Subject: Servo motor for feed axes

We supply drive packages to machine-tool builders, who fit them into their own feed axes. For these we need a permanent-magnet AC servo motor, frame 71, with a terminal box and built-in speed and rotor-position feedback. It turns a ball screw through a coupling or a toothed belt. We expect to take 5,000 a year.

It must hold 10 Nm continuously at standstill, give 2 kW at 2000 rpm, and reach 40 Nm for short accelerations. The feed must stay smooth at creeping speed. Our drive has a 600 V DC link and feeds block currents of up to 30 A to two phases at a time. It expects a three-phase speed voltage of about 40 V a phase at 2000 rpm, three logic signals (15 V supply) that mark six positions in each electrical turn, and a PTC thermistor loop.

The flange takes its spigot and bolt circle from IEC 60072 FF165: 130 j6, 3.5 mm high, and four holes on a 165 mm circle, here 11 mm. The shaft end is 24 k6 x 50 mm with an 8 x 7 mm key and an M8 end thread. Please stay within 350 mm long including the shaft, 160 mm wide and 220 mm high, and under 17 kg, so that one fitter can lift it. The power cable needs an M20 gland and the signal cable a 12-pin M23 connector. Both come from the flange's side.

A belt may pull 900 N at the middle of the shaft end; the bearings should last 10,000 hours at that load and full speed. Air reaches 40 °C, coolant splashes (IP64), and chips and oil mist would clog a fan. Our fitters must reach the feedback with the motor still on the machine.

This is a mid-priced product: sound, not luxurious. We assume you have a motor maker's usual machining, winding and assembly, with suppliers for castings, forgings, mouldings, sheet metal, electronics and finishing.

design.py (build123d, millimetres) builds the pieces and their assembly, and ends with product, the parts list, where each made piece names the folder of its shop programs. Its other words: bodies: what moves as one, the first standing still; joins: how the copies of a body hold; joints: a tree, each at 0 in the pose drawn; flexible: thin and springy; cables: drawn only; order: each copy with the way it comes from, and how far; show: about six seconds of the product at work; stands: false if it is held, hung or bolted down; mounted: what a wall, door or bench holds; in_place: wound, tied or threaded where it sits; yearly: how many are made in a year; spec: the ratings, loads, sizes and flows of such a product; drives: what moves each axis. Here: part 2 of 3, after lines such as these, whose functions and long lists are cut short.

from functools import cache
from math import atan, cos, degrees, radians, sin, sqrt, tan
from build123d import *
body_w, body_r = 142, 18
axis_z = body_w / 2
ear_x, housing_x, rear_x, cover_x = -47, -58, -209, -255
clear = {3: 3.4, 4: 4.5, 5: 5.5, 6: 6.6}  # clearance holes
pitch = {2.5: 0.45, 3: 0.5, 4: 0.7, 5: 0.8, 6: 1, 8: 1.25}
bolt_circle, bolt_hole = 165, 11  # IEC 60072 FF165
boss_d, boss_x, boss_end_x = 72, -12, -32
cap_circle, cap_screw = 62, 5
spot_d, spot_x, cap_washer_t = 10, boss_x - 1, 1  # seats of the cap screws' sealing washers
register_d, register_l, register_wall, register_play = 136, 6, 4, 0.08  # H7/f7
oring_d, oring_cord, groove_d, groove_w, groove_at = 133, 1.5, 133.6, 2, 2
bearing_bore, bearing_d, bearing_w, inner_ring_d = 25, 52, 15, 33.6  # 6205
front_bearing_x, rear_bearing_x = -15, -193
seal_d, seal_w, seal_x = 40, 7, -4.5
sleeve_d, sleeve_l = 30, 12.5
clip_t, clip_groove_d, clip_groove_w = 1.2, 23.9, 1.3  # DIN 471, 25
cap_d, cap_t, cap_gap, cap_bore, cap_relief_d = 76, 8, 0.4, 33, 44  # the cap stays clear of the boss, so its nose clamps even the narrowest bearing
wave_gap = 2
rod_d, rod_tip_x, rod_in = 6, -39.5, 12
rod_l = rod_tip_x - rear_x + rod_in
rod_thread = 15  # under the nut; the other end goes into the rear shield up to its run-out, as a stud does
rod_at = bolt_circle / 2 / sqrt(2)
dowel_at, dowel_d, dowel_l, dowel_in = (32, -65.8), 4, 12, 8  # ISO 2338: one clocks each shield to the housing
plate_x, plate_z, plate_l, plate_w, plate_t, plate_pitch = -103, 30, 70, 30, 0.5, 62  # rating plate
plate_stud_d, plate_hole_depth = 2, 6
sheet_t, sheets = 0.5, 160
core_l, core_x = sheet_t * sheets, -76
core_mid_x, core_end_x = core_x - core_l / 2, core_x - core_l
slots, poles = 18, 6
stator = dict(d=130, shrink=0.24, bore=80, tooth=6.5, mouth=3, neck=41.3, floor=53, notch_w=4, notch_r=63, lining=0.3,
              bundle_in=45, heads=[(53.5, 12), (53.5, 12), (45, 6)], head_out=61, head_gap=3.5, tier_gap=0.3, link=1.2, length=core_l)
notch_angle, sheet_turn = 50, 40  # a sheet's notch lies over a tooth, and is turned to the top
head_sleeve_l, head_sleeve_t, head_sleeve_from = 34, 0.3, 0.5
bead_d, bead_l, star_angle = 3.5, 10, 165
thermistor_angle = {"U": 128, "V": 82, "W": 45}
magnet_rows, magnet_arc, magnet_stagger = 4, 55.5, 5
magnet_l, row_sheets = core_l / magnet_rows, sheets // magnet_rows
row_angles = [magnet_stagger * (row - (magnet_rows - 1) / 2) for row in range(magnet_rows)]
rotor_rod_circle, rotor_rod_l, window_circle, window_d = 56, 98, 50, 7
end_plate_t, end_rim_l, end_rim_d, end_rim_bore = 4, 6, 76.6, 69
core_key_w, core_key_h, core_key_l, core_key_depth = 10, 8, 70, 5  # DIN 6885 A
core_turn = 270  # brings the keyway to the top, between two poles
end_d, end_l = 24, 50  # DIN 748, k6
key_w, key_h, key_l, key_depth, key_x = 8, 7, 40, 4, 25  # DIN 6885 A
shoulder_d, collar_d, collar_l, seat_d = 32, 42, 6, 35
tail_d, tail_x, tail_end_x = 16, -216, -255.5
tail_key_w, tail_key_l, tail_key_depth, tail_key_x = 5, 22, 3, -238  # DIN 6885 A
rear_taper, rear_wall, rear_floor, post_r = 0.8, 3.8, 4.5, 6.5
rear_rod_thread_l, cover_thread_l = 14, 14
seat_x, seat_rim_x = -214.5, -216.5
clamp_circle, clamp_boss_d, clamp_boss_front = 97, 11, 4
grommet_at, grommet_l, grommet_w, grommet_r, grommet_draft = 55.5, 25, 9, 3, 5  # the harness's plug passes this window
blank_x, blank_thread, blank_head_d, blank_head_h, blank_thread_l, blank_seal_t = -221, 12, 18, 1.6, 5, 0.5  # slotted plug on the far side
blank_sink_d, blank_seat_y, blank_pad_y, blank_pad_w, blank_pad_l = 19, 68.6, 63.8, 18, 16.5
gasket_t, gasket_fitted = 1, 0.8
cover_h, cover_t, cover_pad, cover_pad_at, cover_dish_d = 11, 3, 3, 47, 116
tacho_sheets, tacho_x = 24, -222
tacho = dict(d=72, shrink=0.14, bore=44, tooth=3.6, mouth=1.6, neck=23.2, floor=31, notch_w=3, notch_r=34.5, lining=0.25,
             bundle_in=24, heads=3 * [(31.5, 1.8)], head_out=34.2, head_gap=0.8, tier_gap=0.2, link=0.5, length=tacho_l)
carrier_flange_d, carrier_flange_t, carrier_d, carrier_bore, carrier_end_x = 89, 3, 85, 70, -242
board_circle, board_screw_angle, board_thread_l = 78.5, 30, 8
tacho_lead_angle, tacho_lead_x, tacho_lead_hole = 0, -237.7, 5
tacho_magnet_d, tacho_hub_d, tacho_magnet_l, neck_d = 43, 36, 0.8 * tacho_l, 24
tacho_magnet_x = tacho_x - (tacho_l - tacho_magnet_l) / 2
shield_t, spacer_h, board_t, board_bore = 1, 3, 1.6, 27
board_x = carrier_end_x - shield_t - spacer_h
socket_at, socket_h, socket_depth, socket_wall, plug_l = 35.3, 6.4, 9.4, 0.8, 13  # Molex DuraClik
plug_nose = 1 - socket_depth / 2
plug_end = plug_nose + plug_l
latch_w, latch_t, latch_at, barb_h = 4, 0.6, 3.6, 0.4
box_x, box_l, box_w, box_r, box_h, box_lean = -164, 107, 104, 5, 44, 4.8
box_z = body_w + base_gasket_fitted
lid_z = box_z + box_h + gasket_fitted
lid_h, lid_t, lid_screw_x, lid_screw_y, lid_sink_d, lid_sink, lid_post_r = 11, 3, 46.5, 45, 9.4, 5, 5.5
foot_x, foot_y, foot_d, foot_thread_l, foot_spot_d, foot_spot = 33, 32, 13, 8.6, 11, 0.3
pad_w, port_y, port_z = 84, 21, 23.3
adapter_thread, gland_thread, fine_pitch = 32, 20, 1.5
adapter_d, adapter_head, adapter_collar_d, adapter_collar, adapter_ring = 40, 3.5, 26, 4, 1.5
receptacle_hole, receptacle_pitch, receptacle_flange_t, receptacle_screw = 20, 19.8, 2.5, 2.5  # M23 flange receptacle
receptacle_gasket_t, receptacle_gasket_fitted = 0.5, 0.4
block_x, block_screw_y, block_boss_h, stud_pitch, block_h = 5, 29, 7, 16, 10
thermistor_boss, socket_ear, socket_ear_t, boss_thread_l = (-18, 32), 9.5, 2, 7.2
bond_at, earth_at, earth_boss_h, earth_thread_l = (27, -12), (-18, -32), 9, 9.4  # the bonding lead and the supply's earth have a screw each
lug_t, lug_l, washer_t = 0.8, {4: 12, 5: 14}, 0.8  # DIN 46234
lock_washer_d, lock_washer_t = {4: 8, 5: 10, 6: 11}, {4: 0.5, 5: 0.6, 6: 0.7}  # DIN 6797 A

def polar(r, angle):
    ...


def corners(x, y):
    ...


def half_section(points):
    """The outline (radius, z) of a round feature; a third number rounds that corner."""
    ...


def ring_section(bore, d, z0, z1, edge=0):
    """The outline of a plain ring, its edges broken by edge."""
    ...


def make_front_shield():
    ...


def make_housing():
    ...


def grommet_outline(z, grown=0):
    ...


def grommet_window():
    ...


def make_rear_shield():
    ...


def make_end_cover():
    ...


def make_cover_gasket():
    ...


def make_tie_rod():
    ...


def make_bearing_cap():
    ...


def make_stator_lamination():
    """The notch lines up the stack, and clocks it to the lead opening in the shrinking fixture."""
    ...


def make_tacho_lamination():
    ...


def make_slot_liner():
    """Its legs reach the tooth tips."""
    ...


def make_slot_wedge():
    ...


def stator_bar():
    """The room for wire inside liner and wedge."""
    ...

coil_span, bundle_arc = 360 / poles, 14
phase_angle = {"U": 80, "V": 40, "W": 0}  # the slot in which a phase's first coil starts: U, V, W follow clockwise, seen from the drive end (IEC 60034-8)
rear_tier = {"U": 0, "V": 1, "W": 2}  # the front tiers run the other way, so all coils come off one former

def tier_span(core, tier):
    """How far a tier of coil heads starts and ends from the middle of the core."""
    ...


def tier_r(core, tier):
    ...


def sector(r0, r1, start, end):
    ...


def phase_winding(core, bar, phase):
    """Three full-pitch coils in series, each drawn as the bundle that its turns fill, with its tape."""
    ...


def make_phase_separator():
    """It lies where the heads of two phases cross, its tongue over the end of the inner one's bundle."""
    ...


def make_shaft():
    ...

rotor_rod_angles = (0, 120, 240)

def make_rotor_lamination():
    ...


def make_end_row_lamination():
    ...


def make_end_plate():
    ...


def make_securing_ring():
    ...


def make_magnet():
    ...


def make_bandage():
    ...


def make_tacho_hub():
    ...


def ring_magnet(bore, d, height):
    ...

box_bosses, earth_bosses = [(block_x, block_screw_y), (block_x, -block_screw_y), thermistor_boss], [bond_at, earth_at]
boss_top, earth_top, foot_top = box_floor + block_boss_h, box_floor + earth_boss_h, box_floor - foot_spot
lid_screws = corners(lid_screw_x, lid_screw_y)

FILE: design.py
# ---------------------------------------------------------------- bought parts

def ring(bore, d, height, edge=0):
    with BuildPart() as part:
        revolve(ring_section(bore, d, 0, height, edge), Axis.Z)
    return part.part


def cap_screw_of(d, length):
    """ISO 4762."""
    head, key = {2.5: (4.5, 2), 3: (5.5, 2.5), 4: (7, 3), 5: (8.5, 4)}[d]
    with BuildPart() as screw:
        revolve(half_section([(0, -length), (0.38 * d, -length), (d / 2, 0.12 * d - length), (d / 2, 0), (head / 2, 0), (head / 2, 0.9 * d), (head / 2 - 0.08 * d, d), (0, d)]), Axis.Z)
        with BuildSketch(Plane.XY.offset(d)):
            RegularPolygon(key / 2, 6, major_radius=False)
        extrude(amount=-0.55 * d, mode=Mode.SUBTRACT)
    return screw.part


def make_button_screw():
    """ISO 7380 M6x16."""
    with BuildPart() as screw:
        revolve(half_section([(0, -16), (2.4, -16), (3, -15.4), (3, 0), (5.25, 0), (5.25, 0.5), (4.4, 2, 3), (2.4, 3.3), (0, 3.3)]), Axis.Z)
        with BuildSketch(Plane.XY.offset(3.3)):
            RegularPolygon(2, 6, major_radius=False)
        extrude(amount=-2, mode=Mode.SUBTRACT)
    return screw.part


def make_dowel():
    """ISO 2338."""
    with BuildPart() as dowel:
        Cylinder(dowel_d / 2, dowel_l, align=(Align.CENTER, Align.CENTER, Align.MIN))
        chamfer(dowel.edges().filter_by(GeomType.CIRCLE), 0.4)
    return dowel.part


def make_blanking_plug():
    """z = 0 is the face under its head."""
    r, head = blank_thread / 2, blank_head_d / 2
    with BuildPart() as plug:
        revolve(half_section([(0, -blank_thread_l), (r - 0.8, -blank_thread_l), (r, 0.8 - blank_thread_l), (r, 0), (head, 0), (head, blank_head_h, 0.6), (0, blank_head_h)]), Axis.Z)
        with Locations((0, 0, blank_head_h)):
            Box(10, 1.6, 3, mode=Mode.SUBTRACT)
    return plug.part


def make_plate_stud():
    """ISO 8746."""
    r = plate_stud_d / 2
    with BuildPart() as stud:
        revolve(half_section([(0, -5), (r - 0.2, -5), (r + 0.02, -4.4), (r + 0.02, 0), (1.85, 0), (1.85, 1.3, 1.2), (0, 1.3)]), Axis.Z)
    return stud.part


def hexagon(flats, z0, z1):
    """A hexagon with its corners turned off at both faces."""
    r, edge = flats / 2, flats * 0.05
    with BuildPart() as part:
        with BuildSketch(Plane.XY.offset(z0)):
            RegularPolygon(r, 6, major_radius=False)
        extrude(amount=z1 - z0)
        revolve(half_section([(0, z0), (0.98 * r, z0), (1.16 * r, z0 + edge), (1.16 * r, z1 - edge), (0.98 * r, z1), (0, z1)]), Axis.Z, mode=Mode.INTERSECT)
    return part.part


nut_h, lock_nut_h = {4: 3.2, 6: 5.2}, 4.2


def nut_of(d):
    """ISO 4032."""
    with BuildPart() as nut:
        add(hexagon({4: 7, 6: 10}[d], 0, nut_h[d]))
        Cylinder(d / 2, 20, mode=Mode.SUBTRACT)
    return nut.part


def make_lock_nut():
    """DIN 980 V M4."""
    with BuildPart() as nut:
        add(nut_of(4))
        revolve(half_section([(2, nut_h[4]), (3.3, nut_h[4]), (2.7, lock_nut_h), (2, lock_nut_h)]), Axis.Z)
    return nut.part


def pin(d, length):
    with BuildPart() as part:
        Cylinder(d / 2, length, align=(Align.CENTER, Align.CENTER, Align.MIN))
    return part.part


def make_sleeved_bead():
    """A flat insulating sleeve round a thermistor or a crimp, along z."""
    with BuildPart() as bead:
        with BuildSketch():
            RectangleRounded(5, bead_d, 1)
        extrude(amount=bead_l)
    return bead.part


def make_rotor_rod():
    with BuildPart() as rod:
        revolve(half_section([(0, 0), (2, 0), (2, 0.5 - rotor_rod_l), (1.5, -rotor_rod_l), (0, -rotor_rod_l)]), Axis.Z)
    return rod.part


def key_of(length, width, height):
    """DIN 6885 A."""
    with BuildPart() as key:
        with BuildSketch():
            SlotOverall(length, width)
        extrude(amount=height)
        chamfer(key.edges().group_by(Axis.Z)[-1] + key.edges().group_by(Axis.Z)[0], 0.3)
    return key.part


def make_oring():
    """As it sits, squeezed by a fifth between its groove and the housing's bore."""
    with BuildPart() as oring:
        Torus((groove_d + register_d) / 4, oring_cord / 2)
    return oring.part


def make_shaft_seal():
    """DIN 3760 A. Its lip and its open side, which meet the fluid, lie toward z = 0; the garter spring is not drawn"""
    lip, case = sleeve_d / 2, seal_d / 2
    with BuildPart() as seal:
        revolve(half_section([(case - 0.4, 0), (case, 0.6), (case, seal_w), (lip + 0.8, seal_w), (lip + 0.8, 4.5), (lip - 0.1, 2), (lip + 0.7, 0.8), (lip + 2, 0.8), (lip + 2, seal_w - 1.5),
                              (case - 1.3, seal_w - 1.5), (case - 1.3, 0)]), Axis.Z)
    return seal.part


def make_circlip():
    """DIN 471."""
    r = clip_groove_d / 2
    with BuildPart() as clip:
        with BuildSketch():
            with Locations((-0.6, 0)):
                Circle(r + 2.4)
            add(sector(r, r + 4.4, -20, 20))
            Circle(r, mode=Mode.SUBTRACT)
            Rectangle(40, 2, align=(Align.MIN, Align.CENTER), mode=Mode.SUBTRACT)
            with Locations(polar(r + 2.3, 12), polar(r + 2.3, -12)):
                Circle(1, mode=Mode.SUBTRACT)
        extrude(amount=clip_t)
    return clip.part


def make_wave_washer():
    """Four waves, drawn 0.1 into each of the faces that they press on."""
    thick, rise = 0.5, wave_gap + 0.2 - 0.5
    edges = []
    for r in (bearing_d / 2 - 4, bearing_d / 2):
        with BuildLine() as line:
            Spline(*[(*polar(r, a), rise * (1 + cos(radians(4 * a))) / 2 - 0.1) for a in range(0, 360, 15)], periodic=True)
        edges.append(line.edge())
    with BuildPart() as washer:
        add(Solid.extrude(Face.make_surface_from_curves(*edges), (0, 0, thick)))
    return washer.part


def make_grommet():
    """Slit on one side, so that it goes round the finished harness."""
    with BuildPart() as grommet:
        add(grommet_window())
        extrude(grommet_outline(-rear_floor, 1), amount=-1.5)
        extrude(grommet_outline(0, 0.9), amount=1.5, taper=35)
        with BuildSketch():
            Circle(2.1)
            Rectangle(0.1, grommet_w, align=(Align.CENTER, Align.MAX))
        extrude(amount=2 * rear_floor, both=True, mode=Mode.SUBTRACT)
    return grommet.part


def make_lead_bush():
    r, wall = tacho_lead_hole / 2, (carrier_d - tacho["d"]) / 2 + 0.15
    with BuildPart() as bush:
        revolve(half_section([(r - 0.6, 1), (r + 1, 1), (r + 1, 0), (r, 0), (r, -wall), (r + 0.5, -wall), (r - 0.2, -wall - 1), (r - 0.6, -wall - 1)]), Axis.Z)
    return bush.part


def lock_washer_of(d):
    """DIN 6797 A, drawn pressed flat."""
    with BuildPart() as washer:
        with BuildSketch():
            Circle(lock_washer_d[d] / 2)
            Circle({4: 4.3, 5: 5.3, 6: 6.4}[d] / 2, mode=Mode.SUBTRACT)
            with PolarLocations(lock_washer_d[d] / 2, 8):
                Rectangle(1.8, 1.1, mode=Mode.SUBTRACT)
        extrude(amount=lock_washer_t[d])
    return washer.part


clamp_h, clamp_heel_at = 4, 2.8


def make_synchro_clamp():
    """It bridges from its heel on the boss to its lip on the carrier's flange, so the screw always presses both."""
    with BuildPart() as clamp:
        revolve(ring_section(4.3, 11, 0, clamp_h), Axis.Z)
        with Locations((-(clamp_circle - carrier_flange_d) / 2 + 0.2, 0, 0)):
            Box(5, 12, carrier_flange_t - (seat_x - seat_rim_x), align=(Align.MAX, Align.CENTER, Align.MIN), mode=Mode.SUBTRACT)
        with Locations((clamp_heel_at, 0, 0)):
            Box(10, 12, 0.5, align=(Align.MAX, Align.CENTER, Align.MIN), mode=Mode.SUBTRACT)
    return clamp.part


def plug_section(ways, x):
    """Across a plug, with its polarising groove."""
    with BuildSketch(Plane.YZ.offset(x)) as sketch:
        with Locations((0, socket_h / 2)):
            Rectangle(2 * ways + 2, socket_h - 2 * socket_wall)
        with Locations((ways - 1, socket_wall)):
            Rectangle(1, 1.6, mode=Mode.SUBTRACT)
    return sketch.sketch


def make_socket(ways):
    """Side entry: it stands on z = 0 and opens toward +x; the plug's barb catches in the window of its top wall."""
    with BuildPart() as socket:
        Box(socket_depth, 2 * ways + 4, socket_h, align=(Align.CENTER, Align.CENTER, Align.MIN))
        extrude(plug_section(ways, plug_nose), amount=socket_depth, dir=(1, 0, 0), mode=Mode.SUBTRACT)
        with Locations((latch_at + 0.05, 0, socket_h)):
            Box(2.2, latch_w + 0.4, 2, align=(Align.MAX, Align.CENTER, Align.CENTER), mode=Mode.SUBTRACT)
    return socket.part


def make_plug(ways):
    """Placed like its socket; a thumb on the free end of the latch lets it go."""
    top, root = socket_h - socket_wall, plug_nose + 0.8
    with BuildPart() as plug:
        extrude(plug_section(ways, plug_nose), amount=plug_l, dir=(1, 0, 0))
        with Locations((root, 0, top)):
            Box(plug_l, latch_w + 0.8, latch_t + 1, align=(Align.MIN, Align.CENTER, Align.MAX), mode=Mode.SUBTRACT)
        with BuildSketch(Plane.XZ):
            Polygon((root, top - latch_t), (plug_end, top - latch_t), (plug_end, top), (latch_at, top), (latch_at, top + barb_h), (latch_at - 0.5, top + barb_h), (latch_at - 1.8, top), (root, top), align=None)
        extrude(amount=latch_w / 2, both=True)
    return plug.part


def make_thermistor_socket():
    """A socket with leads, and an ear to screw it down by its back."""
    with BuildPart() as socket:
        add(make_socket(2))
        with BuildSketch(Plane.YZ.offset(-socket_depth / 2)):
            with Locations((socket_ear, socket_h / 2)):
                Circle(4.2)
                Rectangle(socket_ear - 3.5, socket_h, align=(Align.MAX, Align.CENTER))
                Circle(clear[4] / 2, mode=Mode.SUBTRACT)
        extrude(amount=socket_ear_t)
    return socket.part


def make_adapter():
    """Reducer M32 x 1.5 to M20 x 1.5; z = 0 is the face under its knurled head, which carries a knurled collar."""
    with BuildPart() as adapter:
        with BuildSketch():
            Polygon(*[polar(adapter_d / 2 - 0.5 * (k % 2), 3 * k) for k in range(120)], align=None)
        extrude(amount=adapter_head)
        with BuildSketch():
            Polygon(*[polar(adapter_collar_d / 2 - 0.5 * (k % 2), 5 * k) for k in range(72)], align=None)
        extrude(amount=adapter_head + adapter_collar)
        revolve(half_section([(0, -8), (adapter_thread / 2 - 1, -8), (adapter_thread / 2, -7), (adapter_thread / 2, 0), (0, 0)]), Axis.Z)
        Cylinder(gland_thread / 2, 30, mode=Mode.SUBTRACT)
    return adapter.part


def make_gland_body():
    with BuildPart() as body:
        add(hexagon(22, 0, 3))
        crests = [p for z in range(4, 8) for p in ((9, z), (9.6, z + 0.5))]
        revolve(half_section([(0, -6), (gland_thread / 2 - 0.8, -6), (gland_thread / 2, -5.2), (gland_thread / 2, 0), (9, 3), *crests, (9, 8), (9, 14), (0, 14)]), Axis.Z)
        Cylinder(7, 40, mode=Mode.SUBTRACT)
    return body.part


def make_gland_nut():
    with BuildPart() as nut:
        add(hexagon(21, 8.5, 13))
        revolve(half_section([(0, 13), (10.25, 13), (10.25, 22, 3), (0, 22)]), Axis.Z)
        revolve(half_section([(0, 8), (9, 8), (9, 14), (8.5, 14), (8.5, 19), (6.5, 21), (6.5, 23), (0, 23)]), Axis.Z, mode=Mode.SUBTRACT)
    return nut.part


def make_gland_seal():
    # a membrane shuts it until the power cable is pushed through
    with BuildPart() as seal:
        revolve(half_section([(0, 14), (8.5, 14), (8.5, 19), (7, 20.5), (5, 20.5), (5, 14.6), (0, 14.6)]), Axis.Z)
    return seal.part


def make_receptacle_gasket():
    with BuildPart() as gasket:
        with BuildSketch():
            add(receptacle_flange())
            Circle(receptacle_hole / 2, mode=Mode.SUBTRACT)
        extrude(amount=receptacle_gasket_t)
    return gasket.part


def receptacle_flange():
    with BuildSketch() as sketch:
        RectangleRounded(26, 26, 3)
        with GridLocations(receptacle_pitch, receptacle_pitch, 2, 2):
            Circle(1.35, mode=Mode.SUBTRACT)
    return sketch.sketch


def make_receptacle_shell():
    """M23 x 1 flange receptacle; z = 0 is the face under its flange."""
    with BuildPart() as shell:
        extrude(receptacle_flange(), amount=receptacle_flange_t)
        crests = [p for z in range(14, 22) for p in ((11, z), (11.5, z + 0.5))]
        revolve(half_section([(0, -7), (9.9, -7), (9.9, 0), (11, receptacle_flange_t), *crests, (11, 22), (11, 22.5), (0, 22.5)]), Axis.Z)
        revolve(half_section([(0, -7), (8.5, -7), (8.5, 13), (10, 13), (10, 22.5), (0, 22.5)]), Axis.Z, mode=Mode.SUBTRACT)
        with Locations((0, 9.8, 17)):
            Box(1.5, 1.4, 8)
    return shell.part


contacts = [polar(6.5, 40 * k + 10) for k in range(9)] + [polar(2.5, 120 * k + 90) for k in range(3)]


def make_receptacle_insert():
    """It comes wired on the harness, passes the box's floor and wall, and clips into the shell from behind."""
    with BuildPart() as insert:
        revolve(half_section([(0, -9), (8.5, -9), (8.5, 12.5), (8, 13), (0, 13)]), Axis.Z)
        with Locations(*contacts):
            Cylinder(0.5, 40, mode=Mode.SUBTRACT)
    return insert.part


block_seat, stud_collar = 4.5, 3
stud_ys = {"U": -stud_pitch, "V": 0, "W": stud_pitch}


def make_terminal_block():
    with BuildPart() as block:
        with BuildSketch():
            RectangleRounded(20, 2 * block_screw_y + 12, 3)
        extrude(amount=block_h)
        with Locations((0, 0, block_h)), GridLocations(0, stud_pitch, 1, 2):
            Box(20, 1.5, 10, align=(Align.CENTER, Align.CENTER, Align.MIN))
        with Locations((0, 0, block_h)), GridLocations(0, 2 * block_screw_y, 1, 2):
            CounterBoreHole(clear[4] / 2, 4.2, block_h - block_seat)
        with Locations((0, 0, block_h)), GridLocations(0, stud_pitch, 1, 3):
            Hole(2, 6)
    return block.part


def make_terminal_stud():
    with BuildPart() as stud:
        add(hexagon(7, 0, stud_collar))
        revolve(half_section([(0, -6), (2, -6), (2, 13.5), (1.5, 14), (0, 14)]), Axis.Z)
    return stud.part


lug_barrel = 4


def lug_of(d):
    """A ring terminal whose barrel points to -x."""
    with BuildPart() as lug:
        with BuildSketch():
            Circle(d)
            Rectangle(lug_l[d] - 2, 3, align=(Align.MAX, Align.CENTER))
            Circle(d / 2 + 0.15, mode=Mode.SUBTRACT)
        extrude(amount=lug_t)
        with BuildSketch(Plane.YZ.offset(-lug_l[d])):
            with Locations((0, lug_barrel / 2 + 0.1)):
                Circle(lug_barrel / 2)
        extrude(amount=5)
    return lug.part


# ---------------------------------------------------------------- places

AXIS = Location(Plane.YZ) * Pos(0, axis_z, 0)
REARWARD = Rot(0, 180, 0)
UPWARD = Location(Plane((0, 0, 0), x_dir=(0, 0, 1), z_dir=(0, 1, 0)))
BOX = Pos(box_x, 0, box_z)
PORTS = BOX * Location(Plane.YZ.offset(box_l / 2))
GLAND = PORTS * Pos(-port_y, port_z, adapter_ring + adapter_head + adapter_collar) * Rot(0, 0, 20)
RECEPTACLE = PORTS * Pos(port_y, port_z, receptacle_gasket_fitted)
BLOCK = BOX * Pos(block_x, 0, boss_top)
THERMISTOR_SOCKET = BOX * Pos(thermistor_boss[0] + socket_h / 2, thermistor_boss[1] - socket_ear, boss_top + socket_depth / 2) * Rot(0, -90, 0)
BLANK = Location(Plane((blank_x, blank_seat_y, axis_z), x_dir=(1, 0, 0), z_dir=(0, 1, 0)))
FAR_SIDE = Location(Plane((0, body_w / 2, axis_z + plate_z), x_dir=(1, 0, 0), z_dir=(0, 1, 0)))


def on_axis(x, angle=0, r=0):
    """A place on or beside the shaft; the angle runs from +y toward the top."""
    return AXIS * Rot(0, 0, angle) * Pos(r, 0, x)


def point(x, angle=0, r=0):
    y, z = polar(r, angle)
    return [x, y, axis_z + z]


def radial(angle):
    return [0, *polar(1, angle)]


slot_angles = [360 / slots * k for k in range(slots)]
rod_angles = (45, 135, 225, 315)
board_angles = [board_screw_angle + 120 * k for k in range(3)]
board_face_x = board_x - board_t
magnet_places = [(core_x - magnet_l * (row + 0.5), 360 / poles * pole + angle) for row, angle in enumerate(row_angles) for pole in range(poles)]
head_x = {phase: core_mid_x - tier_span(stator, tier)[1] for phase, tier in rear_tier.items()}
head_r = tier_r(stator, 0)
lug_z = box_z + boss_top + block_h + stud_collar
earth_turn, bond_turn = 270, 90
foot_places = [BOX * Pos(x, y, foot_top) for x, y in corners(foot_x, foot_y)]
# A separator lies on each head of the two inner tiers: its place along the shaft, the angle of the bundle under it, and that head's phase.
separators = [(core_mid_x + way * (tier_span(stator, tier)[1] + stator["tier_gap"] / 2), phase_angle[phase] + coil_span * (2 * k + (way > 0)), phase)
              for phase in "UVW" for way, tier in ((1, 2 - rear_tier[phase]), (-1, rear_tier[phase])) if tier < 2 for k in range(poles // 2)]
inner_rows = range(row_sheets, sheets - row_sheets)
end_rows = [k for k in range(sheets) if k not in inner_rows]


def rotor_sheet_place(k):
    """The sheets of the two front rows lie turned over."""
    turned = row_angles[k // row_sheets] < 0
    return on_axis(core_x - sheet_t * (k + (not turned)), core_turn) * Rot(180 * turned, 0, 0)


def laced(phase, angle):
    """The place of a sleeve that lies along the rear face of a phase's coil head."""
    return on_axis(head_x[phase] - bead_d / 2, angle, head_r) * Rot(-90, 0, 0) * Pos(0, 0, -bead_l / 2)


def socket_place(angle):
    return on_axis(board_face_x, angle, socket_at) * Rot(180, 0, 0)


def copies(name, count, first=1):
    return [f"{name}-{k}" for k in range(first, first + count)]


def put(names, way, travel):
    return {"put": names if isinstance(names, list) else [names], "from": list(way), "travel": travel}


def cable(d, finish, *stops):
    return {"d": d, "finish": finish, "through": [["frame", list(at), list(way)] for at, way in stops]}


FRONT, BACK, UP, DOWN = (1, 0, 0), (-1, 0, 0), (0, 0, 1), (0, 0, -1)
PAINT, CAST, GRAVITY_CAST, SHEET = "#55566a paint", "aluminium A380", "aluminium A356", "electrical steel M400-50A"
GASKET = "rubber NBR"  # its hydrogenated grade, which bears 140 C
WIRE = "enamelled copper wire {} mm, class F, wound in place: three coils of {} turns, taped from the slots outward, laced and impregnated"
GLAND_NAME = "cable gland M20x1.5, nickel-plated brass, membrane seal, IP68"
RECEPTACLE_NAME = "M23 flange receptacle, 12 pins, keyed, sealed insert, 160 V 7 A"
BLOCK_NAME = "motor terminal board, 3 studs M4, 690 V 32 A"
stator_sheets, tacho_stack = copies("Stator lamination", sheets), copies("Tacho lamination", tacho_sheets)
rotor_sheets = copies("End row lamination", row_sheets) + copies("Rotor lamination", len(inner_rows)) + copies("End row lamination", row_sheets, row_sheets + 1)
magnets = copies("Magnet", len(magnet_places))
stud_x = box_x + block_x
rise_x, over_links, bead_arc = head_x["W"] - 5, stator["head_out"] - 1.5, degrees(bead_l / 2 / head_r)
port_in = box_x + box_l / 2 + receptacle_gasket_fitted - 9


def thread(male, d, step, z0, z1):
    return {"male": male, "d": d, "pitch": step, "from": [0, 0, z0], "to": [0, 0, z1]}


def phase_lead(phase, finish, rise_y, *start):
    y, z = stud_ys[phase], lug_z + lug_barrel / 2
    return cable(2.6, finish, *start, ((rise_x, rise_y, body_w), UP), ((rise_x + 5, y, z - 10), UP), ((rise_x + 15, y, z), FRONT), ((stud_x - lug_l[4], y, z), FRONT))


def bead_end(phase, way, leaving):
    """Where a lead leaves or enters a thermistor, at the end that lies toward rising (1) or falling (-1) angles."""
    angle = thermistor_angle[phase] + way * bead_arc
    return point(head_x[phase] - bead_d / 2, angle, head_r), radial(angle + (90 if leaving else -90) * way)


def thermistor_lead(side, *start):
    """From a thermistor up through the lead opening, and down into its plug."""
    x, y, top = box_x + thermistor_boss[0], thermistor_boss[1] - socket_ear + side, box_z + boss_top + socket_depth / 2 + plug_end
    return cable(1, "#2050a0 plastic", *start, ((rise_x - 3, 7 + side, body_w - 2), UP), ((rise_x - 3, 7 + side, top), UP), ((x - 9 - side, y - 9, top + 10 + side), (0.6, 0.8, 0)), ((x, y, top), DOWN))


def thermistor_core(side):
    """From the thermistor's socket over the terminal board to the receptacle."""
    x, y, z = box_x + thermistor_boss[0] + socket_h / 2, thermistor_boss[1] - socket_ear + side, box_z + boss_top + 1
    return cable(1, "#2050a0 plastic", ((x, y, z), FRONT), ((x + 5, y, z + 5), UP), ((x + 5, y, z + 14), UP), ((x + 12, y, z + 21), FRONT), ((stud_x + 10, y, z + 21), FRONT),
                 ((port_in, port_y + 5 + side, box_z + port_z), FRONT))


tacho_link_r = tier_r(tacho, 1) + tacho["link"] / 2


def tacho_lead(finish, start_r, along, above, contact_z):
    """One core from a coil head through the bush, and round the edge of the board into its plug."""
    x, plug_x, turn_y, out, back = tacho_lead_x + along, board_face_x - socket_h / 2, carrier_d / 2 + 4.5, (0, 1, 0), (0, -1, 0)
    return cable(0.8, finish, ((x, start_r, axis_z + above), out), ((x, turn_y, axis_z + above), out), (((x + plug_x) / 2, turn_y + (x - plug_x) / 2, axis_z + contact_z), BACK),
                 ((plug_x, turn_y, axis_z + contact_z), back), ((plug_x, socket_at + plug_end, axis_z + contact_z), back))


product = {
    "name": "AC servo motor, frame 71, 10 Nm, 2000 rpm",
    "yearly": 5000,
    "pieces": {
        # painted all over behind the flange face, and bare on that face and in its recess
        "Front shield": {"folder": "front_shield", "material": GRAVITY_CAST, "finish": "aluminium", "inside": PAINT},
        "Housing": {"folder": "housing", "material": "aluminium 6063-T6", "finish": PAINT},
        "Rear shield": {"folder": "rear_shield", "material": CAST, "finish": PAINT, "threads": [
            {"male": False, "d": rod_d, "pitch": 1, "from": [x, y, 0], "to": [x, y, -rear_rod_thread_l]} for x, y in corners(rod_at, rod_at)]},
        "End cover": {"folder": "end_cover", "material": CAST, "finish": PAINT},
        "Cover gasket": {"folder": "cover_gasket", "material": GASKET, "finish": "black rubber"},
        "Tie rod": {"folder": "tie_rod", "material": "steel C45", "finish": "blackened steel", "threads": [thread(True, rod_d, 1, 0, -rod_thread), thread(True, rod_d, 1, -rod_l, rod_in - rod_l)]},
        "Bearing cap": {"folder": "bearing_cap", "material": "aluminium 6061-T6", "finish": "aluminium"},
        "Stator lamination": {"folder": "stator_lamination", "material": SHEET, "finish": "steel"},
        # liners, wedges and separators are a class F laminate of polyester film and fleece
        "Slot liner": {"folder": "slot_liner", "material": "PET", "finish": "#efe9d2 plastic"},
        "Slot wedge": {"folder": "slot_wedge", "material": "PET", "finish": "#efe9d2 plastic"},
        "Phase separator": {"folder": "phase_separator", "material": "PET", "finish": "#efe9d2 plastic"},
        "Shaft": {"folder": "shaft", "material": "steel C45", "finish": "steel"},
        "Rotor lamination": {"folder": "rotor_lamination", "material": SHEET, "finish": "steel"},
        "End row lamination": {"folder": "end_row_lamination", "material": SHEET, "finish": "steel"},
        "End plate": {"folder": "end_plate", "material": "aluminium 6061-T6", "finish": "aluminium"},
        "Securing ring": {"folder": "securing_ring", "material": "aluminium 6061-T6", "finish": "aluminium"},
        "Tacho lamination": {"folder": "tacho_lamination", "material": SHEET, "finish": "steel"},
        "Tacho carrier": {"folder": "tacho_carrier", "material": "aluminium 6061-T6", "finish": "aluminium"},
        "Tacho hub": {"folder": "tacho_hub", "material": "free-cutting steel 11SMnPb30", "finish": "blackened steel"},
        "Sensor disc": {"folder": "sensor_disc", "material": "free-cutting steel 11SMnPb30", "finish": "blackened steel"},
        "Shield plate": {"folder": "shield_plate", "material": "galvanised steel DX51D", "finish": "zinc steel"},
        "Hall board": {"folder": "hall_board", "material": "FR4", "finish": "green plastic"},
        "Terminal box": {"folder": "terminal_box", "material": CAST, "finish": PAINT},
        "Lid": {"folder": "lid", "material": CAST, "finish": PAINT},
        "Lid gasket": {"folder": "lid_gasket", "material": GASKET, "finish": "black rubber"},
        "Base gasket": {"folder": "base_gasket", "material": GASKET, "finish": "black rubber"},
        "Rating plate": {"folder": "rating_plate", "material": "aluminium 5052-H32", "finish": "aluminium"},
        "Warning label": {"folder": "warning_label", "material": "PET", "finish": "#f0d020 plastic"},
        "Red dot": {"folder": "red_dot", "material": "PET", "finish": "#e8404a plastic"},
        **{f"Winding {p}": {"bought": WIRE.format(0.9, 63) + f", phase {p}", "material": "copper", "finish": "copper", "grams": 420} for p in "UVW"},
        **{f"Tacho winding {p}": {"bought": WIRE.format(0.12, 200) + f", phase {p}", "material": "copper", "finish": "copper", "grams": 8} for p in "UVW"},
        # only the resin is bought: the maker fuses it onto the hot stack
        "Tacho coat": {"bought": "epoxy resin for slot insulation, class F, coated on and cured in place, 0.25 thick", "material": "resin", "finish": "#3f7f5a plastic", "grams": 3},
        "Head sleeve": {"bought": f"polyester shrink sleeve for coil heads, {2 * stator['head_out']} x {head_sleeve_l} x {head_sleeve_t}, class F", "material": "PET", "finish": "#efe9d2 plastic", "grams": 5.5},
        "Thermistor": {"bought": "PTC thermistor of a triple set DIN 44082, 155 C, in a polyester shrink cap", "material": "PET", "finish": "#2050a0 plastic", "grams": 1},
        "Star point": {"bought": "insulated crimp splice 2.5 mm2", "material": "copper", "finish": "#efe9d2 plastic", "grams": 1},
        "Magnet": {"bought": f"Sm2Co17 arc magnet R39 x R35 x 20, {magnet_arc} deg, magnetised after fitting", "material": "sintered steel", "finish": "dark grey paint", "grams": 23.6},
        "Bandage": {"bought": "glass-epoxy banding tape 0.2 x 10, wound in place", "material": "phenolic laminate", "finish": "#c9b870 plastic", "grams": 18},
        "Tacho magnet": {"bought": "ring magnet 43 x 36 x 9.6, SmCo, 6 poles radial, D bore with its flat between two poles", "material": "sintered steel", "finish": "dark grey paint", "grams": 34},
        "Sensor magnet": {"bought": "ring magnet 44 x 32 x 2.5, ferrite, 6 poles axial, D bore with its flat between two poles", "material": "sintered steel", "finish": "dark grey paint", "grams": 9},
        # greased for life and shielded; the balls, which also earth the shaft, are not drawn
        "Bearing inner": {"bought": "BEARING 6205"},
        "Bearing outer": {"bought": "BEARING 6205"},
        "Circlip": {"bought": "circlip DIN 471 25 x 1.2", "material": "spring steel", "finish": "blackened steel", "flexible": True, "grams": 2},

        "Wave washer": {"bought": "wave spring 44 x 52 x 0.5 for bearing preload, 4 waves, overlap type, free height 3.2, 135 N at 2", "material": "spring steel", "finish": "blackened steel", "flexible": True, "grams": 2.4},
        "Seal sleeve": {"bought": "hardened and ground inner ring LR 25 x 30 x 12.5", "material": "bearing steel 100Cr6", "finish": "steel", "grams": 20},
        "Shaft seal": {"bought": "radial shaft seal DIN 3760 A 30 x 40 x 7, FKM, stainless garter spring", "material": "rubber FKM", "finish": "black rubber", "grams": 7},
        "O-ring": {"bought": f"ORING {oring_d}x{oring_cord}", "material": "rubber FKM"},
        "Grommet": {"bought": f"split grommet for a {grommet_l} x {grommet_w} window and a 4 mm cable, silicone", "material": "silicone", "finish": "black rubber", "grams": 2},
        "Lead bush": {"bought": "grommet 3.8 x 5 x 6.5, silicone", "material": "silicone", "finish": "black rubber", "grams": 0.1},
        "Key": {"bought": "parallel key DIN 6885 A 8 x 7 x 40", "material": "steel C45", "finish": "steel", "grams": 17},
        "Core key": {"bought": "parallel key DIN 6885 A 10 x 8 x 70", "material": "steel C45", "finish": "steel", "grams": 42},
        "Tail key": {"bought": "parallel key DIN 6885 A 5 x 5 x 22", "material": "steel C45", "finish": "steel", "grams": 4},
        "Tacho key": {"bought": "parallel key DIN 6885 A 3 x 3 x 12", "material": "steel C45", "finish": "steel", "grams": 0.8},
        "Dowel": {"bought": f"ISO2338 {dowel_d}x{dowel_l}"},
        "Rotor rod": {"bought": f"ROD M4x{rotor_rod_l}"},
        "Rotor nut": {"bought": "all-metal lock nut DIN 980 V M4", "material": "bolt steel 23MnB4", "finish": "zinc steel", "grams": 0.9, "threads": [thread(False, 4, pitch[4], 0, lock_nut_h)]},
        "Tie rod nut": {"bought": "ISO4032 M6", "finish": PAINT},
        "Blanking plug": {"bought": "slotted blanking plug M12x1.5, flat head", "material": "brass C360", "finish": PAINT, "grams": 8, "threads": [thread(True, blank_thread, fine_pitch, 0, -blank_thread_l)]},
        "Blanking seal": {"bought": "sealing ring for M12, 12.2 x 18 x 0.5, polyamide", "material": "PA6", "finish": "black plastic", "grams": 0.1},
        "Sealing washer": {"bought": "sealing ring DIN 7603 A 5 x 9 x 1, soft aluminium", "material": "aluminium 5052-H32", "finish": "aluminium", "grams": 0.1},
        "Cap screw": {"bought": "ISO4762 M5x30", "finish": "zinc steel"},
        "Cover screw": {"bought": "ISO7380 M6x16", "finish": PAINT},
        "Tail screw": {"bought": "ISO7380 M6x16"},
        "Tail washer": {"bought": "large washer ISO 7094 6.6 x 22 x 2", "material": "mild steel S235", "finish": "zinc steel", "grams": 5},
        "Synchro clamp": {"bought": "synchro clamp 11 mm for M4", "material": "stainless steel 303", "finish": "steel", "grams": 2.5},
        "Clamp screw": {"bought": "ISO4762 M4x12"},
        "Board spacer": {"bought": "spacer 3.2 x 6 x 3, brass", "material": "brass C360", "finish": "brass", "grams": 0.5},
        "Board screw": {"bought": "ISO4762 M3x12"},
        # 330 W at stall and 4.5 W/K take the frame to 113 C in air of 40 C
        "Signal socket": {"bought": "socket Molex DuraClik 502352-1000, 10 ways, 3 A, 125 C", "material": "PA6-GF30", "finish": "white plastic", "grams": 1.5},
        "Signal plug": {"bought": "keyed, latching plug Molex DuraClik ISL 560123-1000 with crimp contacts, 125 C", "material": "PBT-GF30", "finish": "white plastic", "grams": 2},
        "Tacho socket": {"bought": "socket Molex DuraClik 502352-0400, 4 ways, 3 A, 125 C", "material": "PA6-GF30", "finish": "white plastic", "grams": 0.8},
        "Tacho plug": {"bought": "keyed, latching plug Molex DuraClik ISL 560123-0400 with crimp contacts, 125 C", "material": "PBT-GF30", "finish": "white plastic", "grams": 1},
        "Thermistor socket": {"bought": "chassis socket with fixing ear, 2 ways, 2 mm pitch, 3 A, 125 C", "material": "PA6-GF30", "finish": "white plastic", "grams": 0.8},
        "Thermistor plug": {"bought": "keyed, latching plug with crimp contacts, 2 ways, 2 mm pitch, 125 C", "material": "PBT-GF30", "finish": "white plastic", "grams": 0.6},
        "Socket screw": {"bought": "ISO4762 M4x8"},
        "Box screw": {"bought": "ISO4762 M5x12"},
        "Lid screw": {"bought": "ISO4762 M4x16", "finish": PAINT},
        "Terminal block": {"bought": BLOCK_NAME, "material": "bakelite", "finish": "#6b3a22 plastic", "grams": 22},
        "Terminal stud": {"bought": BLOCK_NAME, "material": "brass C360", "finish": "brass", "grams": 3, "threads": [thread(True, 4, 0.7, 14, stud_collar)]},
        "Block screw": {"bought": "ISO4762 M4x10"},
        "Terminal nut": {"bought": "ISO4032 M4", "finish": "brass"},
        "Terminal washer": {"bought": "ISO7089 M4", "finish": "brass"},
        "Ring lug": {"bought": "ring terminal DIN 46234 4-2.5", "material": "copper", "finish": "zinc steel", "grams": 0.8},
        "Earth lug": {"bought": "ring terminal DIN 46234 4-2.5", "material": "copper", "finish": "zinc steel", "grams": 0.8},
        "Lock washer": {"bought": "toothed lock washer DIN 6797 A 4.3", "material": "spring steel", "finish": "zinc steel", "grams": 0.1},
        "Earth washer": {"bought": "toothed lock washer DIN 6797 A 4.3", "material": "spring steel", "finish": "zinc steel", "grams": 0.1},
        "Box lock washer": {"bought": "toothed lock washer DIN 6797 A 5.3", "material": "spring steel", "finish": "zinc steel", "grams": 0.2},
        "Tail lock washer": {"bought": "toothed lock washer DIN 6797 A 6.4", "material": "spring steel", "finish": "zinc steel", "grams": 0.3},
        "Bonding lug": {"bought": "ring terminal DIN 46234 5-2.5", "material": "copper", "finish": "zinc steel", "grams": 0.9},
        "Earth screw": {"bought": "ISO4762 M4x10", "finish": "zinc steel"},
        "Adapter": {"bought": "knurled gland reducer M32x1.5 to M20x1.5", "material": "brass C360", "finish": PAINT, "grams": 75,
                    "threads": [thread(True, adapter_thread, fine_pitch, 0, -8), thread(False, gland_thread, fine_pitch, adapter_head + adapter_collar, -8)]},
        "Adapter seal": {"bought": "sealing ring for M32, 32.2 x 41 x 1.5, polyamide", "material": "PA6", "finish": PAINT, "grams": 1.3},
        "Gland body": {"bought": GLAND_NAME, "material": "brass C360", "finish": "nickel", "grams": 24, "threads": [thread(True, gland_thread, fine_pitch, 0, -6)]},
        "Gland nut": {"bought": GLAND_NAME, "material": "brass C360", "finish": "nickel", "grams": 15},
        "Gland seal": {"bought": GLAND_NAME, "material": "rubber NBR", "finish": "black rubber", "grams": 1},
        "Receptacle shell": {"bought": RECEPTACLE_NAME, "material": "brass C360", "finish": "nickel", "grams": 30},
        "Receptacle insert": {"bought": RECEPTACLE_NAME, "material": "PBT-GF30 V0", "finish": "black plastic", "grams": 7},
        "Receptacle pin": {"bought": RECEPTACLE_NAME, "material": "brass C360", "finish": "brass", "grams": 0.2},
        "Receptacle gasket": {"bought": "flange gasket for an M23 receptacle, 26 x 26 x 0.5, FKM", "material": "rubber FKM", "finish": "black rubber", "grams": 0.3},
        "Receptacle screw": {"bought": "ISO4762 M2.5x6", "finish": PAINT},
        "Plate stud": {"bought": "knurled round-head drive stud ISO 8746 2 x 5", "material": "mild steel S235", "finish": "zinc steel", "grams": 0.2},
    },
    "bodies": {
        "frame": ["Housing-1"],
        "rotor": ["Shaft-1", *rotor_sheets, *magnets, *copies("End plate", 2), *copies("Securing ring", 2), "Bandage-1", *copies("Rotor rod", 3), *copies("Rotor nut", 6), *copies("Bearing inner", 2),
                  "Circlip-1", "Seal sleeve-1", "Key-1", "Core key-1", "Tail key-1", "Tacho hub-1", "Tacho magnet-1", "Sensor disc-1", "Sensor magnet-1", "Tail washer-1", "Tail lock washer-1", "Tail screw-1"],
    },
    "joins": [
        # the sheets of each core are bonded by their baked varnish
        *[[a, b, "glue"] for stack in (stator_sheets, rotor_sheets, tacho_stack) for a, b in zip(stack, stack[1:])],
        # the housing is shrunk on at 170 C, and stays tight at full heat
        *[[sheet, "Housing-1", "press"] for sheet in stator_sheets],
        # the fit centres the rotor's core, and the core key carries its torque at 13 MPa
        *[[sheet, "Shaft-1", "press"] for sheet in rotor_sheets + copies("End plate", 2)],
        # the carrier is shrunk on at 160 C; the key is bonded into the core's notch
        *[[sheet, "Tacho carrier-1", "press"] for sheet in tacho_stack], ["Tacho key-1", tacho_stack[tacho_sheets // 2], "glue"], ["Tacho coat-1", tacho_stack[0], "glue"],
        # impregnating resin; thermistors and star point are laced on before it
        *[[name, stator_sheets[sheets // 2], "glue"] for name in copies("Slot liner", slots)],
        *[[name, f"Winding {'WUV'[k % 3]}-1", "glue"] for k, name in enumerate(copies("Slot wedge", slots))],
        *[[f"Winding {p}-1", f"Slot liner-{slot_angles.index(phase_angle[p]) + 1}", "glue"] for p in "UVW"],
        *[[name, f"Winding {p}-1", "glue"] for name, (_, _, p) in zip(copies("Phase separator", len(separators)), separators)],
        *[[name, "Winding V-1", "glue"] for name in copies("Head sleeve", 2)],
        *[[f"Tacho winding {p}-1", "Tacho coat-1", "glue"] for p in "UVW"],
        *[[name, f"Winding {p}-1", "glue"] for name, p in zip(copies("Thermistor", 3), "UVW")], ["Star point-1", "Winding W-1", "glue"],
        *[[name, rotor_sheets[int((core_x - x) / sheet_t)], "glue"] for name, (x, _) in zip(magnets, magnet_places)],
        *[["Bandage-1", name, "glue"] for name in copies("End plate", 2)],
        # the rings are shrunk over the wet tape, and its resin bonds their lips as it cures
        *[[name, "Bandage-1", "press"] for name in copies("Securing ring", 2)],
        *[[name, plate, "glue"] for name, plate in zip(copies("Securing ring", 2), copies("End plate", 2))],
        # k5 seats under the bearings and the sleeve, P9 keyways
        *[[name, "Shaft-1", "press"] for name in (*copies("Bearing inner", 2), "Seal sleeve-1", "Key-1", "Core key-1", "Tail key-1")],
        # the seal's lip faces the shaft end, so that splash and gearbox oil press it shut; it goes in greased, open side first, until its rim meets the hub's shoulder
        ["Shaft seal-1", "Front shield-1", "press"],
        # the wave spring is an open ring that only clings in its bore until the bearing shuts it in
        ["Wave washer-1", "Rear shield-1", "press"],
        ["Tacho magnet-1", "Tacho hub-1", "glue"], ["Sensor magnet-1", "Sensor disc-1", "glue"],
        ["Signal socket-1", "Hall board-1", "solder"], ["Tacho socket-1", "Hall board-1", "solder"],
        *[[f"{name} plug-1", f"{name} socket-1", "snap"] for name in ("Signal", "Tacho", "Thermistor")],
        *[[name, "Housing-1", "press"] for name in copies("Plate stud", 2) + copies("Dowel", 2)],
        ["Warning label-1", "Housing-1", "glue"], ["Red dot-1", "Front shield-1", "glue"],
    ],
    "joints": [{"name": "shaft", "type": "hinge", "on": "frame", "moves": "rotor", "at": point(0), "axis": FRONT}],
    # 4 x 189 turns x 0.68 T x 0.08 m x 0.04 m = 1.64 Nm/A: 10 Nm at 6.1 A, 40 Nm at 25 A; 344 V induced at 2000 rpm, 2 ohm a phase
    # all three phases and all magnets make the torque, which is 10 Nm at stall and 9.5 Nm at full speed
    "drives": [{"joint": "shaft", "by": ["Winding U-1", "Magnet-1"], "rated": 10, "peak": 40, "speed": 12000, "brake": False}],
    # Supplies, all from the drive in its own cabinet, which also holds the fuses, the stop circuit and the contactor:
    #   power: three phases from a 600 V link, 7.3 A at stall, 30 A briefly -> gland -> studs U, V, W -> 1.5 mm2 leads -> windings -> star point
    #   earth: gland -> its own earth screw -> box -> second earth screw -> bonding lead -> housing; toothed washers on bare seats also bond box and lid by their screws
    #   sensors: 15 V, 100 mA -> receptacle -> ten-core harness -> Hall board; three Hall signals return by the same harness
    #   tachogenerator: 2 x 600 turns x 0.77 T x 0.0096 m x 0.022 m x 209 /s = 41 V from each phase to the star point -> four leads -> Hall board -> harness -> receptacle
    #   phases: U is red, V white and W blue, in motor and tachogenerator; the tacho plug has U, V, W and the star point on pins 1 to 4, which are the board's R, S, T and MP
    #   timing: Hall signals R, S, T switch as the induced voltages U-V, V-W, W-U pass zero
    #   thermistors: one on each phase, in series -> plug and socket in the box -> receptacle -> the drive's temperature input
    "cables": [
        phase_lead("U", "red plastic", -16, (point(head_x["U"], 113, 56), BACK), (point(head_x["V"] + 3, 110.5, 56), BACK), (point(rise_x + 8, 109.5, 56), BACK), (point(rise_x, 106, 63.5), (0, 0.15, 1))),
        phase_lead("V", "white plastic", -7, (point(head_x["V"], 97, 55), BACK), (point(rise_x + 8, 97, 55), BACK), (point(rise_x, 96.5, 63), UP)),
        phase_lead("W", "blue plastic", 15, (point(head_x["W"] + 3, coil_span + bundle_arc / 2, 50), radial(coil_span + 85)), (point(rise_x + 2, 75, 58), (-0.4, 0, 1))),
        cable(1.5, "#efe9d2 plastic", (point(head_x["W"], star_angle - 35, head_r), (-0.5, *radial(star_angle + 55)[1:])), (point(head_x["W"] - bead_d / 2, star_angle - bead_arc, head_r), radial(star_angle + 90))),
        cable(1.5, "#efe9d2 plastic", (point(head_x["V"], 200, head_r), BACK), (point(head_x["W"] + 3, 200, head_r), BACK), (point(head_x["W"] - 2.5, 194, head_r), radial(104)),
              (point(head_x["W"] - bead_d / 2, star_angle + bead_arc, head_r), radial(star_angle - 90))),
        cable(1.5, "#efe9d2 plastic", (point(head_x["U"], 232, over_links), BACK), (point(head_x["W"] + 2, 230, over_links), BACK), (point(head_x["W"] - 4.5, 222, head_r + 1), radial(132)),
              (point(head_x["W"] - 4.5, 195, head_r), radial(105)), (point(head_x["W"] - bead_d / 2, star_angle + bead_arc, head_r), radial(star_angle - 90))),
        cable(2.6, "#9ab82a plastic", ((box_x + bond_at[0], bond_at[1] + lug_l[4], box_z + earth_top + lock_washer_t[4] + 2), (0, 1, 0)),
              ((box_x + foot_x, foot_y - lug_l[5], box_z + foot_top + lock_washer_t[5] + 2), (0, 1, 0))),
        cable(4, "grey plastic", (point(board_face_x - socket_h / 2, 90, socket_at + plug_end), UP), (point(board_face_x + 10, 90, grommet_at + 2.5), FRONT), (point(seat_rim_x, 90, grommet_at), FRONT),
              (point(rear_x + 2, 90, grommet_at), FRONT), (point(rear_x + 14.5, 90, grommet_at + 12.5), UP), ((rear_x + 12.5, 0, box_z + 4), UP), ((rear_x + 9, -5, box_z + 26), UP),
              ((rear_x + 30, -5, box_z + 43), FRONT), ((stud_x, 4, box_z + 43), (1, 0.3, 0)), ((port_in, port_y, box_z + port_z), FRONT)),
        tacho_lead("red plastic", tacho["head_out"], 1.25, 0, 3), tacho_lead("blue plastic", tacho["head_out"], -1.25, 0, -1),
        tacho_lead("white plastic", tacho_link_r, 0, 1, 1), tacho_lead("black plastic", tacho_link_r, 0, -1, -3),
        thermistor_lead(1, bead_end("W", -1, True), (point(head_x["W"] - 5, 36, head_r), BACK), (point(rise_x - 3, 42, head_r), radial(132)), (point(rise_x - 3, 72, 59), radial(155))),
        cable(1, "#2050a0 plastic", bead_end("W", 1, True), (point(head_x["W"] - bead_d / 2, 64, over_links), radial(154)), bead_end("V", -1, False)),
        cable(1, "#2050a0 plastic", bead_end("V", 1, True), (point(head_x["V"] - bead_d / 2, 102, over_links), radial(192)), (point(head_x["V"] + 4, 111, over_links), FRONT), bead_end("U", -1, False)),
        thermistor_lead(-1, bead_end("U", 1, True), (point(head_x["U"] - 5, 137, over_links), BACK), (point(head_x["U"] - 8.5, 132, over_links), radial(42)), (point(head_x["U"] - 8.5, 118, over_links), radial(28)),
                        (point(head_x["V"] - 2, 112.5, over_links), BACK), (point(head_x["W"] - 3, 112.5, over_links), BACK), (point(rise_x - 3.5, 104, 52), radial(14)), (point(rise_x - 3.5, 88, 51), radial(10))),
        thermistor_core(1), thermistor_core(-1),
    ],
    # Baking, magnetising the bandaged rotor, balancing, wiring, timing the feedback unit and painting lie between these steps
    # The harness is made up and tested with its plug, the receptacle's insert and the thermistors' socket on it. The flat plug is passed down through the lead opening,
    # behind the head sleeve, and out through the rear shield's window before that shield goes on; the split grommet then shuts the window. Insert and socket stay above the housing, and the box goes on over them.
    # The lead bush stands into the tacho carrier's bore, so it goes in over the leads once the core is home and the carrier is cold.
    # Lid and cover screws are tightened to 1.5 and 3.5 Nm, which squeezes their gaskets by a fifth.
    "order": [
        {"put": ["Housing-1"]},
        {"group": "stator", "steps": [
            {"put": [stator_sheets[0]]}, *[put(sheet, BACK, 5) for sheet in stator_sheets[1:]],
            put(copies("Slot liner", slots), FRONT, 90),
            *[{"put": [f"Winding {p}-1"], "in_place": "wound"} for p in "UVW"],
            put(copies("Slot wedge", slots), FRONT, 125),
            *[put(name, radial(angle), 25) for name, (_, angle, _) in zip(copies("Phase separator", len(separators)), separators)],
            *[put(name, radial(thermistor_angle[p]), 15) for name, p in zip(copies("Thermistor", 3), "UVW")], put("Star point-1", BACK, 10),
            put("Head sleeve-1", FRONT, 40), put("Head sleeve-2", BACK, 40)]},
        put("@stator", FRONT, 145), put("Dowel-1", FRONT, 15), put("Dowel-2", BACK, 15),
        {"group": "rotor", "steps": [
            {"put": ["Shaft-1"]}, put("End plate-1", BACK, 195), put("Core key-1", UP, 15), *[put(sheet, BACK, 185) for sheet in rotor_sheets], put("End plate-2", BACK, 105),
            put(copies("Rotor rod", 3), BACK, 195), put(copies("Rotor nut", 3), FRONT, 125), put(copies("Rotor nut", 3, 4), BACK, 100),
            *[put(name, radial(angle), 12) for name, (_, angle) in zip(magnets, magnet_places)],
            {"put": ["Bandage-1"], "in_place": "wound"}, put("Securing ring-1", FRONT, 125), put("Securing ring-2", BACK, 100),
            put("Bearing cap-1", FRONT, 95), put(["Bearing inner-1", "Bearing outer-1"], FRONT, 85), put("Circlip-1", FRONT, 70), put("Seal sleeve-1", FRONT, 70),
            put(["Bearing inner-2", "Bearing outer-2"], BACK, 68), put("Tail key-1", UP, 45),
            {"group": "drive end", "steps": [{"put": ["Front shield-1"]}, put("Shaft seal-1", BACK, 65), put("O-ring-1", BACK, 10)]},
            put("@drive end", FRONT, 120), put(copies("Sealing washer", 4), FRONT, 70), put(copies("Cap screw", 4), FRONT, 95)]},
        put("@rotor", FRONT, 220),
        {"group": "rear end", "steps": [{"put": ["Rear shield-1"]}, put("O-ring-2", FRONT, 22), put("Wave washer-1", FRONT, 25), put(copies("Tie rod", 4), FRONT, 35)]},
        put("@rear end", BACK, 220), *[{"put": [name], "path": [[12, 0, 0], [30 * v for v in radial(a)]]} for name, a in zip(copies("Tie rod nut", 4), rod_angles)],
        put("Grommet-1", BACK, 50), put("Blanking seal-1", (0, 1, 0), 10), put("Blanking plug-1", (0, 1, 0), 12),
        {"group": "tacho rotor", "steps": [{"put": ["Tacho hub-1"]}, put("Tacho magnet-1", BACK, 20)]},
        put("@tacho rotor", BACK, 45),
        {"group": "tacho core", "steps": [{"put": [tacho_stack[0]]}, *[put(sheet, BACK, 5) for sheet in tacho_stack[1:]], {"put": ["Tacho coat-1"], "in_place": "poured"},
                                         *[{"put": [f"Tacho winding {p}-1"], "in_place": "wound"} for p in "UVW"], put("Tacho key-1", UP, 10)]},
        {"group": "board", "steps": [{"put": ["Hall board-1"]}, put(["Signal socket-1", "Tacho socket-1"], BACK, 10)]},
        {"group": "feedback", "steps": [
            {"put": ["Tacho carrier-1"]}, put("@tacho core", BACK, 30), put("Lead bush-1", radial(tacho_lead_angle), 10), put("Shield plate-1", BACK, 10), put(copies("Board spacer", 3), BACK, 10), put("@board", BACK, 10),
            put(copies("Board screw", 3), BACK, 20), put("Tacho plug-1", radial(tacho_lead_angle), 12)]},
        put("@feedback", BACK, 48), put(copies("Synchro clamp", 3), BACK, 45), put(copies("Clamp screw", 3), BACK, 52), {"put": ["Signal plug-1"], "path": [[0, 0, 10], [-15, 0, 0]]},
        {"group": "sensor rotor", "steps": [{"put": ["Sensor disc-1"]}, put("Sensor magnet-1", FRONT, 20)]},
        put("@sensor rotor", BACK, 25), put("Tail washer-1", BACK, 10), put("Tail lock washer-1", BACK, 10), put("Tail screw-1", BACK, 22),
        put("Cover gasket-1", BACK, 12), put("End cover-1", BACK, 15), put(copies("Cover screw", 4), BACK, 25),
        put("Base gasket-1", UP, 10), put("Terminal box-1", UP, 10), put(copies("Box lock washer", 4), UP, 50), put("Bonding lug-1", UP, 50), put(copies("Box screw", 4), UP, 58),
        put(["Terminal block-1", *copies("Terminal stud", 3)], UP, 45), put(copies("Block screw", 2), UP, 45),
        put(copies("Earth washer", 2), UP, 40), put([*copies("Ring lug", 3), "Earth lug-1"], UP, 40), put(copies("Terminal washer", 5), UP, 40), put(copies("Lock washer", 5), UP, 40),
        put(copies("Terminal nut", 3), UP, 30), put(copies("Earth screw", 2), UP, 45), put("Thermistor socket-1", UP, 40), put("Socket screw-1", UP, 45), put("Thermistor plug-1", UP, 40),
        put("Adapter seal-1", FRONT, 10), put("Adapter-1", FRONT, 15), put(["Gland body-1", "Gland nut-1", "Gland seal-1"], FRONT, 12),
        put("Receptacle gasket-1", FRONT, 10), put(["Receptacle shell-1", "Receptacle insert-1", *copies("Receptacle pin", len(contacts))], FRONT, 45), put(copies("Receptacle screw", 4), FRONT, 35),
        put("Lid gasket-1", UP, 10), put("Lid-1", UP, 15), put(copies("Earth washer", 4, 3), UP, 10), put(copies("Lid screw", 4), UP, 25),
        put("Rating plate-1", (0, 1, 0), 10), put(copies("Plate stud", 2), (0, 1, 0), 10), put("Warning label-1", (0, -1, 0), 10), put("Red dot-1", UP, 10), put("Key-1", UP, 12),
    ],
    "show": [{"move": {"shaft": 1080}, "seconds": 2.5}, {"move": {"shaft": 180}, "seconds": 2}, {"move": {"shaft": 90}, "seconds": 0.7}, {"move": {"shaft": 0}, "seconds": 0.8}],
    "stands": False, "mounted": ["Front shield-1"],  # in use it hangs on its flange by four M10 bolts; on a bench it lies on its housing
    "spec": {
        "size": [317, body_w, 199], "grams": 13500, "volts": 600, "watts": 2000, "ip": 64,
        "mates": [["Front shield-1", f"PCD {bolt_circle}"], ["Shaft-1", "M8"]],
        "loads": [{"joint": "shaft", "newton_metres": 40}, {"on": "Shaft-1", "newtons": 900, "way": DOWN, "at": point(key_x)}],
    },
}

if __name__ == "__main__":
    stator_lamination, rotor_lamination, end_row_lamination, tacho_lamination = make_stator_lamination(), make_rotor_lamination(), make_end_row_lamination(), make_tacho_lamination()
    separator, bead, dowel, head_sleeve = make_phase_separator(), make_sleeved_bead(), make_dowel(), ring(2 * stator["head_out"], 2 * (stator["head_out"] + head_sleeve_t), head_sleeve_l)
    liner, wedge, magnet, end_plate, securing_ring, tie_rod = make_slot_liner(), make_slot_wedge(), make_magnet(), make_end_plate(), make_securing_ring(), make_tie_rod()
    inner_ring, outer_ring = ring(bearing_bore, inner_ring_d, bearing_w), ring(inner_ring_d + 0.6, bearing_d, bearing_w, 0.3)
    oring, clamp, button_screw, rotor_rod, stud, plate_stud = make_oring(), make_synchro_clamp(), make_button_screw(), make_rotor_rod(), make_terminal_stud(), make_plate_stud()
    nut4, nut6, washer4, lug4, spacer, contact = nut_of(4), nut_of(6), ring(4.3, 9, washer_t), lug_of(4), ring(3.2, 6, spacer_h), pin(1, 27)
    screws = {size: cap_screw_of(*size) for size in ((5, 30), (5, 12), (4, 16), (4, 12), (4, 10), (4, 8), (3, 12), (receptacle_screw, 6))}
    lock_nut, lock_washer, box_lock_washer, sealing_washer = make_lock_nut(), lock_washer_of(4), lock_washer_of(5), ring(5.2, 8.9, cap_washer_t)
    foot_seats = [place * Pos(0, 0, lock_washer_t[5] + lug_t * (k == 0)) for k, place in enumerate(foot_places)]
    lid_seats = [Pos(box_x + x, y, lid_z + lid_h - lid_sink) for x, y in lid_screws]
    earth_seats = [BOX * Pos(*at, earth_top) for at in earth_bosses]
    bearing_xs = (front_bearing_x - bearing_w, rear_bearing_x - bearing_w)
    rotor_ends = (on_axis(core_x, core_turn), on_axis(core_end_x, core_turn) * Rot(180, 0, 0))
    lug_places = [*[Pos(stud_x, y, lug_z) for y in stud_ys.values()], earth_seats[0] * Pos(0, 0, lock_washer_t[4]) * Rot(0, 0, earth_turn)]
    washer_places = [*[place * Pos(0, 0, lug_t) for place in lug_places], earth_seats[1] * Pos(0, 0, lock_washer_t[4])]
    assembly = Compound(children=[
        on_axis(housing_x) * make_housing(),  # Housing-1
        on_axis(0) * make_front_shield(),  # Front shield-1
        on_axis(rear_x) * make_rear_shield(),  # Rear shield-1
        *[on_axis(x) * Pos(*dowel_at) * dowel for x in (housing_x - dowel_in, rear_x + dowel_in - dowel_l)],  # Dowel
        BLANK * ring(blank_thread + 0.2, blank_head_d, blank_seal_t),  # Blanking seal-1
        BLANK * Pos(0, 0, blank_seal_t) * Rot(0, 0, 50) * make_blanking_plug(),  # Blanking plug-1
        on_axis(cover_x - (gasket_t + gasket_fitted) / 2) * make_cover_gasket(),  # Cover gasket-1
        on_axis(cover_x - gasket_fitted) * make_end_cover(),  # End cover-1
        *[on_axis(cover_x - gasket_fitted - cover_h + cover_pad, a, bolt_circle / 2) * REARWARD * button_screw for a in rod_angles],  # Cover screw
        *[on_axis(rod_tip_x, a, bolt_circle / 2) * tie_rod for a in rod_angles],  # Tie rod
        *[on_axis(ear_x, a, bolt_circle / 2) * nut6 for a in rod_angles],  # Tie rod nut
        *[on_axis(x) * oring for x in (housing_x - groove_at - groove_w / 2, rear_x + groove_at + groove_w / 2)],  # O-ring
        on_axis(seal_x) * REARWARD * make_shaft_seal(),  # Shaft seal-1
        *[on_axis(x) * inner_ring for x in bearing_xs],  # Bearing inner
        *[on_axis(x) * outer_ring for x in bearing_xs],  # Bearing outer
        on_axis(boss_end_x - cap_gap) * make_bearing_cap(),  # Bearing cap-1
        *[on_axis(spot_x, 90 * k, cap_circle / 2) * sealing_washer for k in range(4)],  # Sealing washer
        *[on_axis(spot_x + cap_washer_t, 90 * k, cap_circle / 2) * screws[cap_screw, 30] for k in range(4)],  # Cap screw
        on_axis(bearing_xs[1] - wave_gap) * make_wave_washer(),  # Wave washer-1
        on_axis(rear_x) * Pos(0, grommet_at) * make_grommet(),  # Grommet-1
        *[on_axis(core_x - sheet_t * (k + 1), sheet_turn) * stator_lamination for k in range(sheets)],  # Stator lamination
        *[on_axis(core_mid_x, a) * liner for a in slot_angles],  # Slot liner
        *[on_axis(core_mid_x, a) * wedge for a in slot_angles],  # Slot wedge
        on_axis(core_mid_x, phase_angle["U"]) * phase_winding(stator, stator_bar(), "U"),  # Winding U-1
        on_axis(core_mid_x, phase_angle["V"]) * phase_winding(stator, stator_bar(), "V"),  # Winding V-1
        on_axis(core_mid_x, phase_angle["W"]) * phase_winding(stator, stator_bar(), "W"),  # Winding W-1
        *[on_axis(x - stator["tier_gap"] / 2, a) * separator for x, a, _ in separators],  # Phase separator
        *[on_axis(x) * head_sleeve for x in (core_x + head_sleeve_from, core_end_x - head_sleeve_from - head_sleeve_l)],  # Head sleeve
        *[laced(phase, a) * bead for phase, a in thermistor_angle.items()],  # Thermistor
        laced("W", star_angle) * bead,  # Star point-1
        on_axis(0) * make_shaft(),  # Shaft-1
        on_axis(key_x, 0) * Pos(0, end_d / 2 - key_depth, 0) * UPWARD * key_of(key_l, key_w, key_h),  # Key-1
        on_axis(core_mid_x, 0) * Pos(0, seat_d / 2 - core_key_depth, 0) * UPWARD * key_of(core_key_l, core_key_w, core_key_h),  # Core key-1
        on_axis(tail_key_x, 0) * Pos(0, tail_d / 2 - tail_key_depth, 0) * UPWARD * key_of(tail_key_l, tail_key_w, tail_key_w),  # Tail key-1
        on_axis(front_bearing_x) * make_circlip(),  # Circlip-1
        on_axis(front_bearing_x + clip_groove_w) * ring(bearing_bore, sleeve_d, sleeve_l, 0.3),  # Seal sleeve-1
        *[rotor_sheet_place(k) * rotor_lamination for k in inner_rows],  # Rotor lamination
        *[rotor_sheet_place(k) * end_row_lamination for k in end_rows],  # End row lamination
        *[place * end_plate for place in rotor_ends],  # End plate
        *[place * Pos(0, 0, end_plate_t + end_rim_l) * securing_ring for place in rotor_ends],  # Securing ring
        *[on_axis(core_mid_x + rotor_rod_l / 2, core_turn + a, rotor_rod_circle / 2) * rotor_rod for a in rotor_rod_angles],  # Rotor rod
        *[place * Pos(*polar(rotor_rod_circle / 2, a), end_plate_t) * lock_nut for place in rotor_ends for a in rotor_rod_angles],  # Rotor nut
        *[on_axis(x, a) * magnet for x, a in magnet_places],  # Magnet
        on_axis(core_mid_x) * make_bandage(),  # Bandage-1
        on_axis(tail_x, 90) * make_tacho_hub(),  # Tacho hub-1
        on_axis(tacho_magnet_x - tacho_magnet_l, 90) * ring_magnet(tacho_hub_d, tacho_magnet_d, tacho_magnet_l),  # Tacho magnet-1
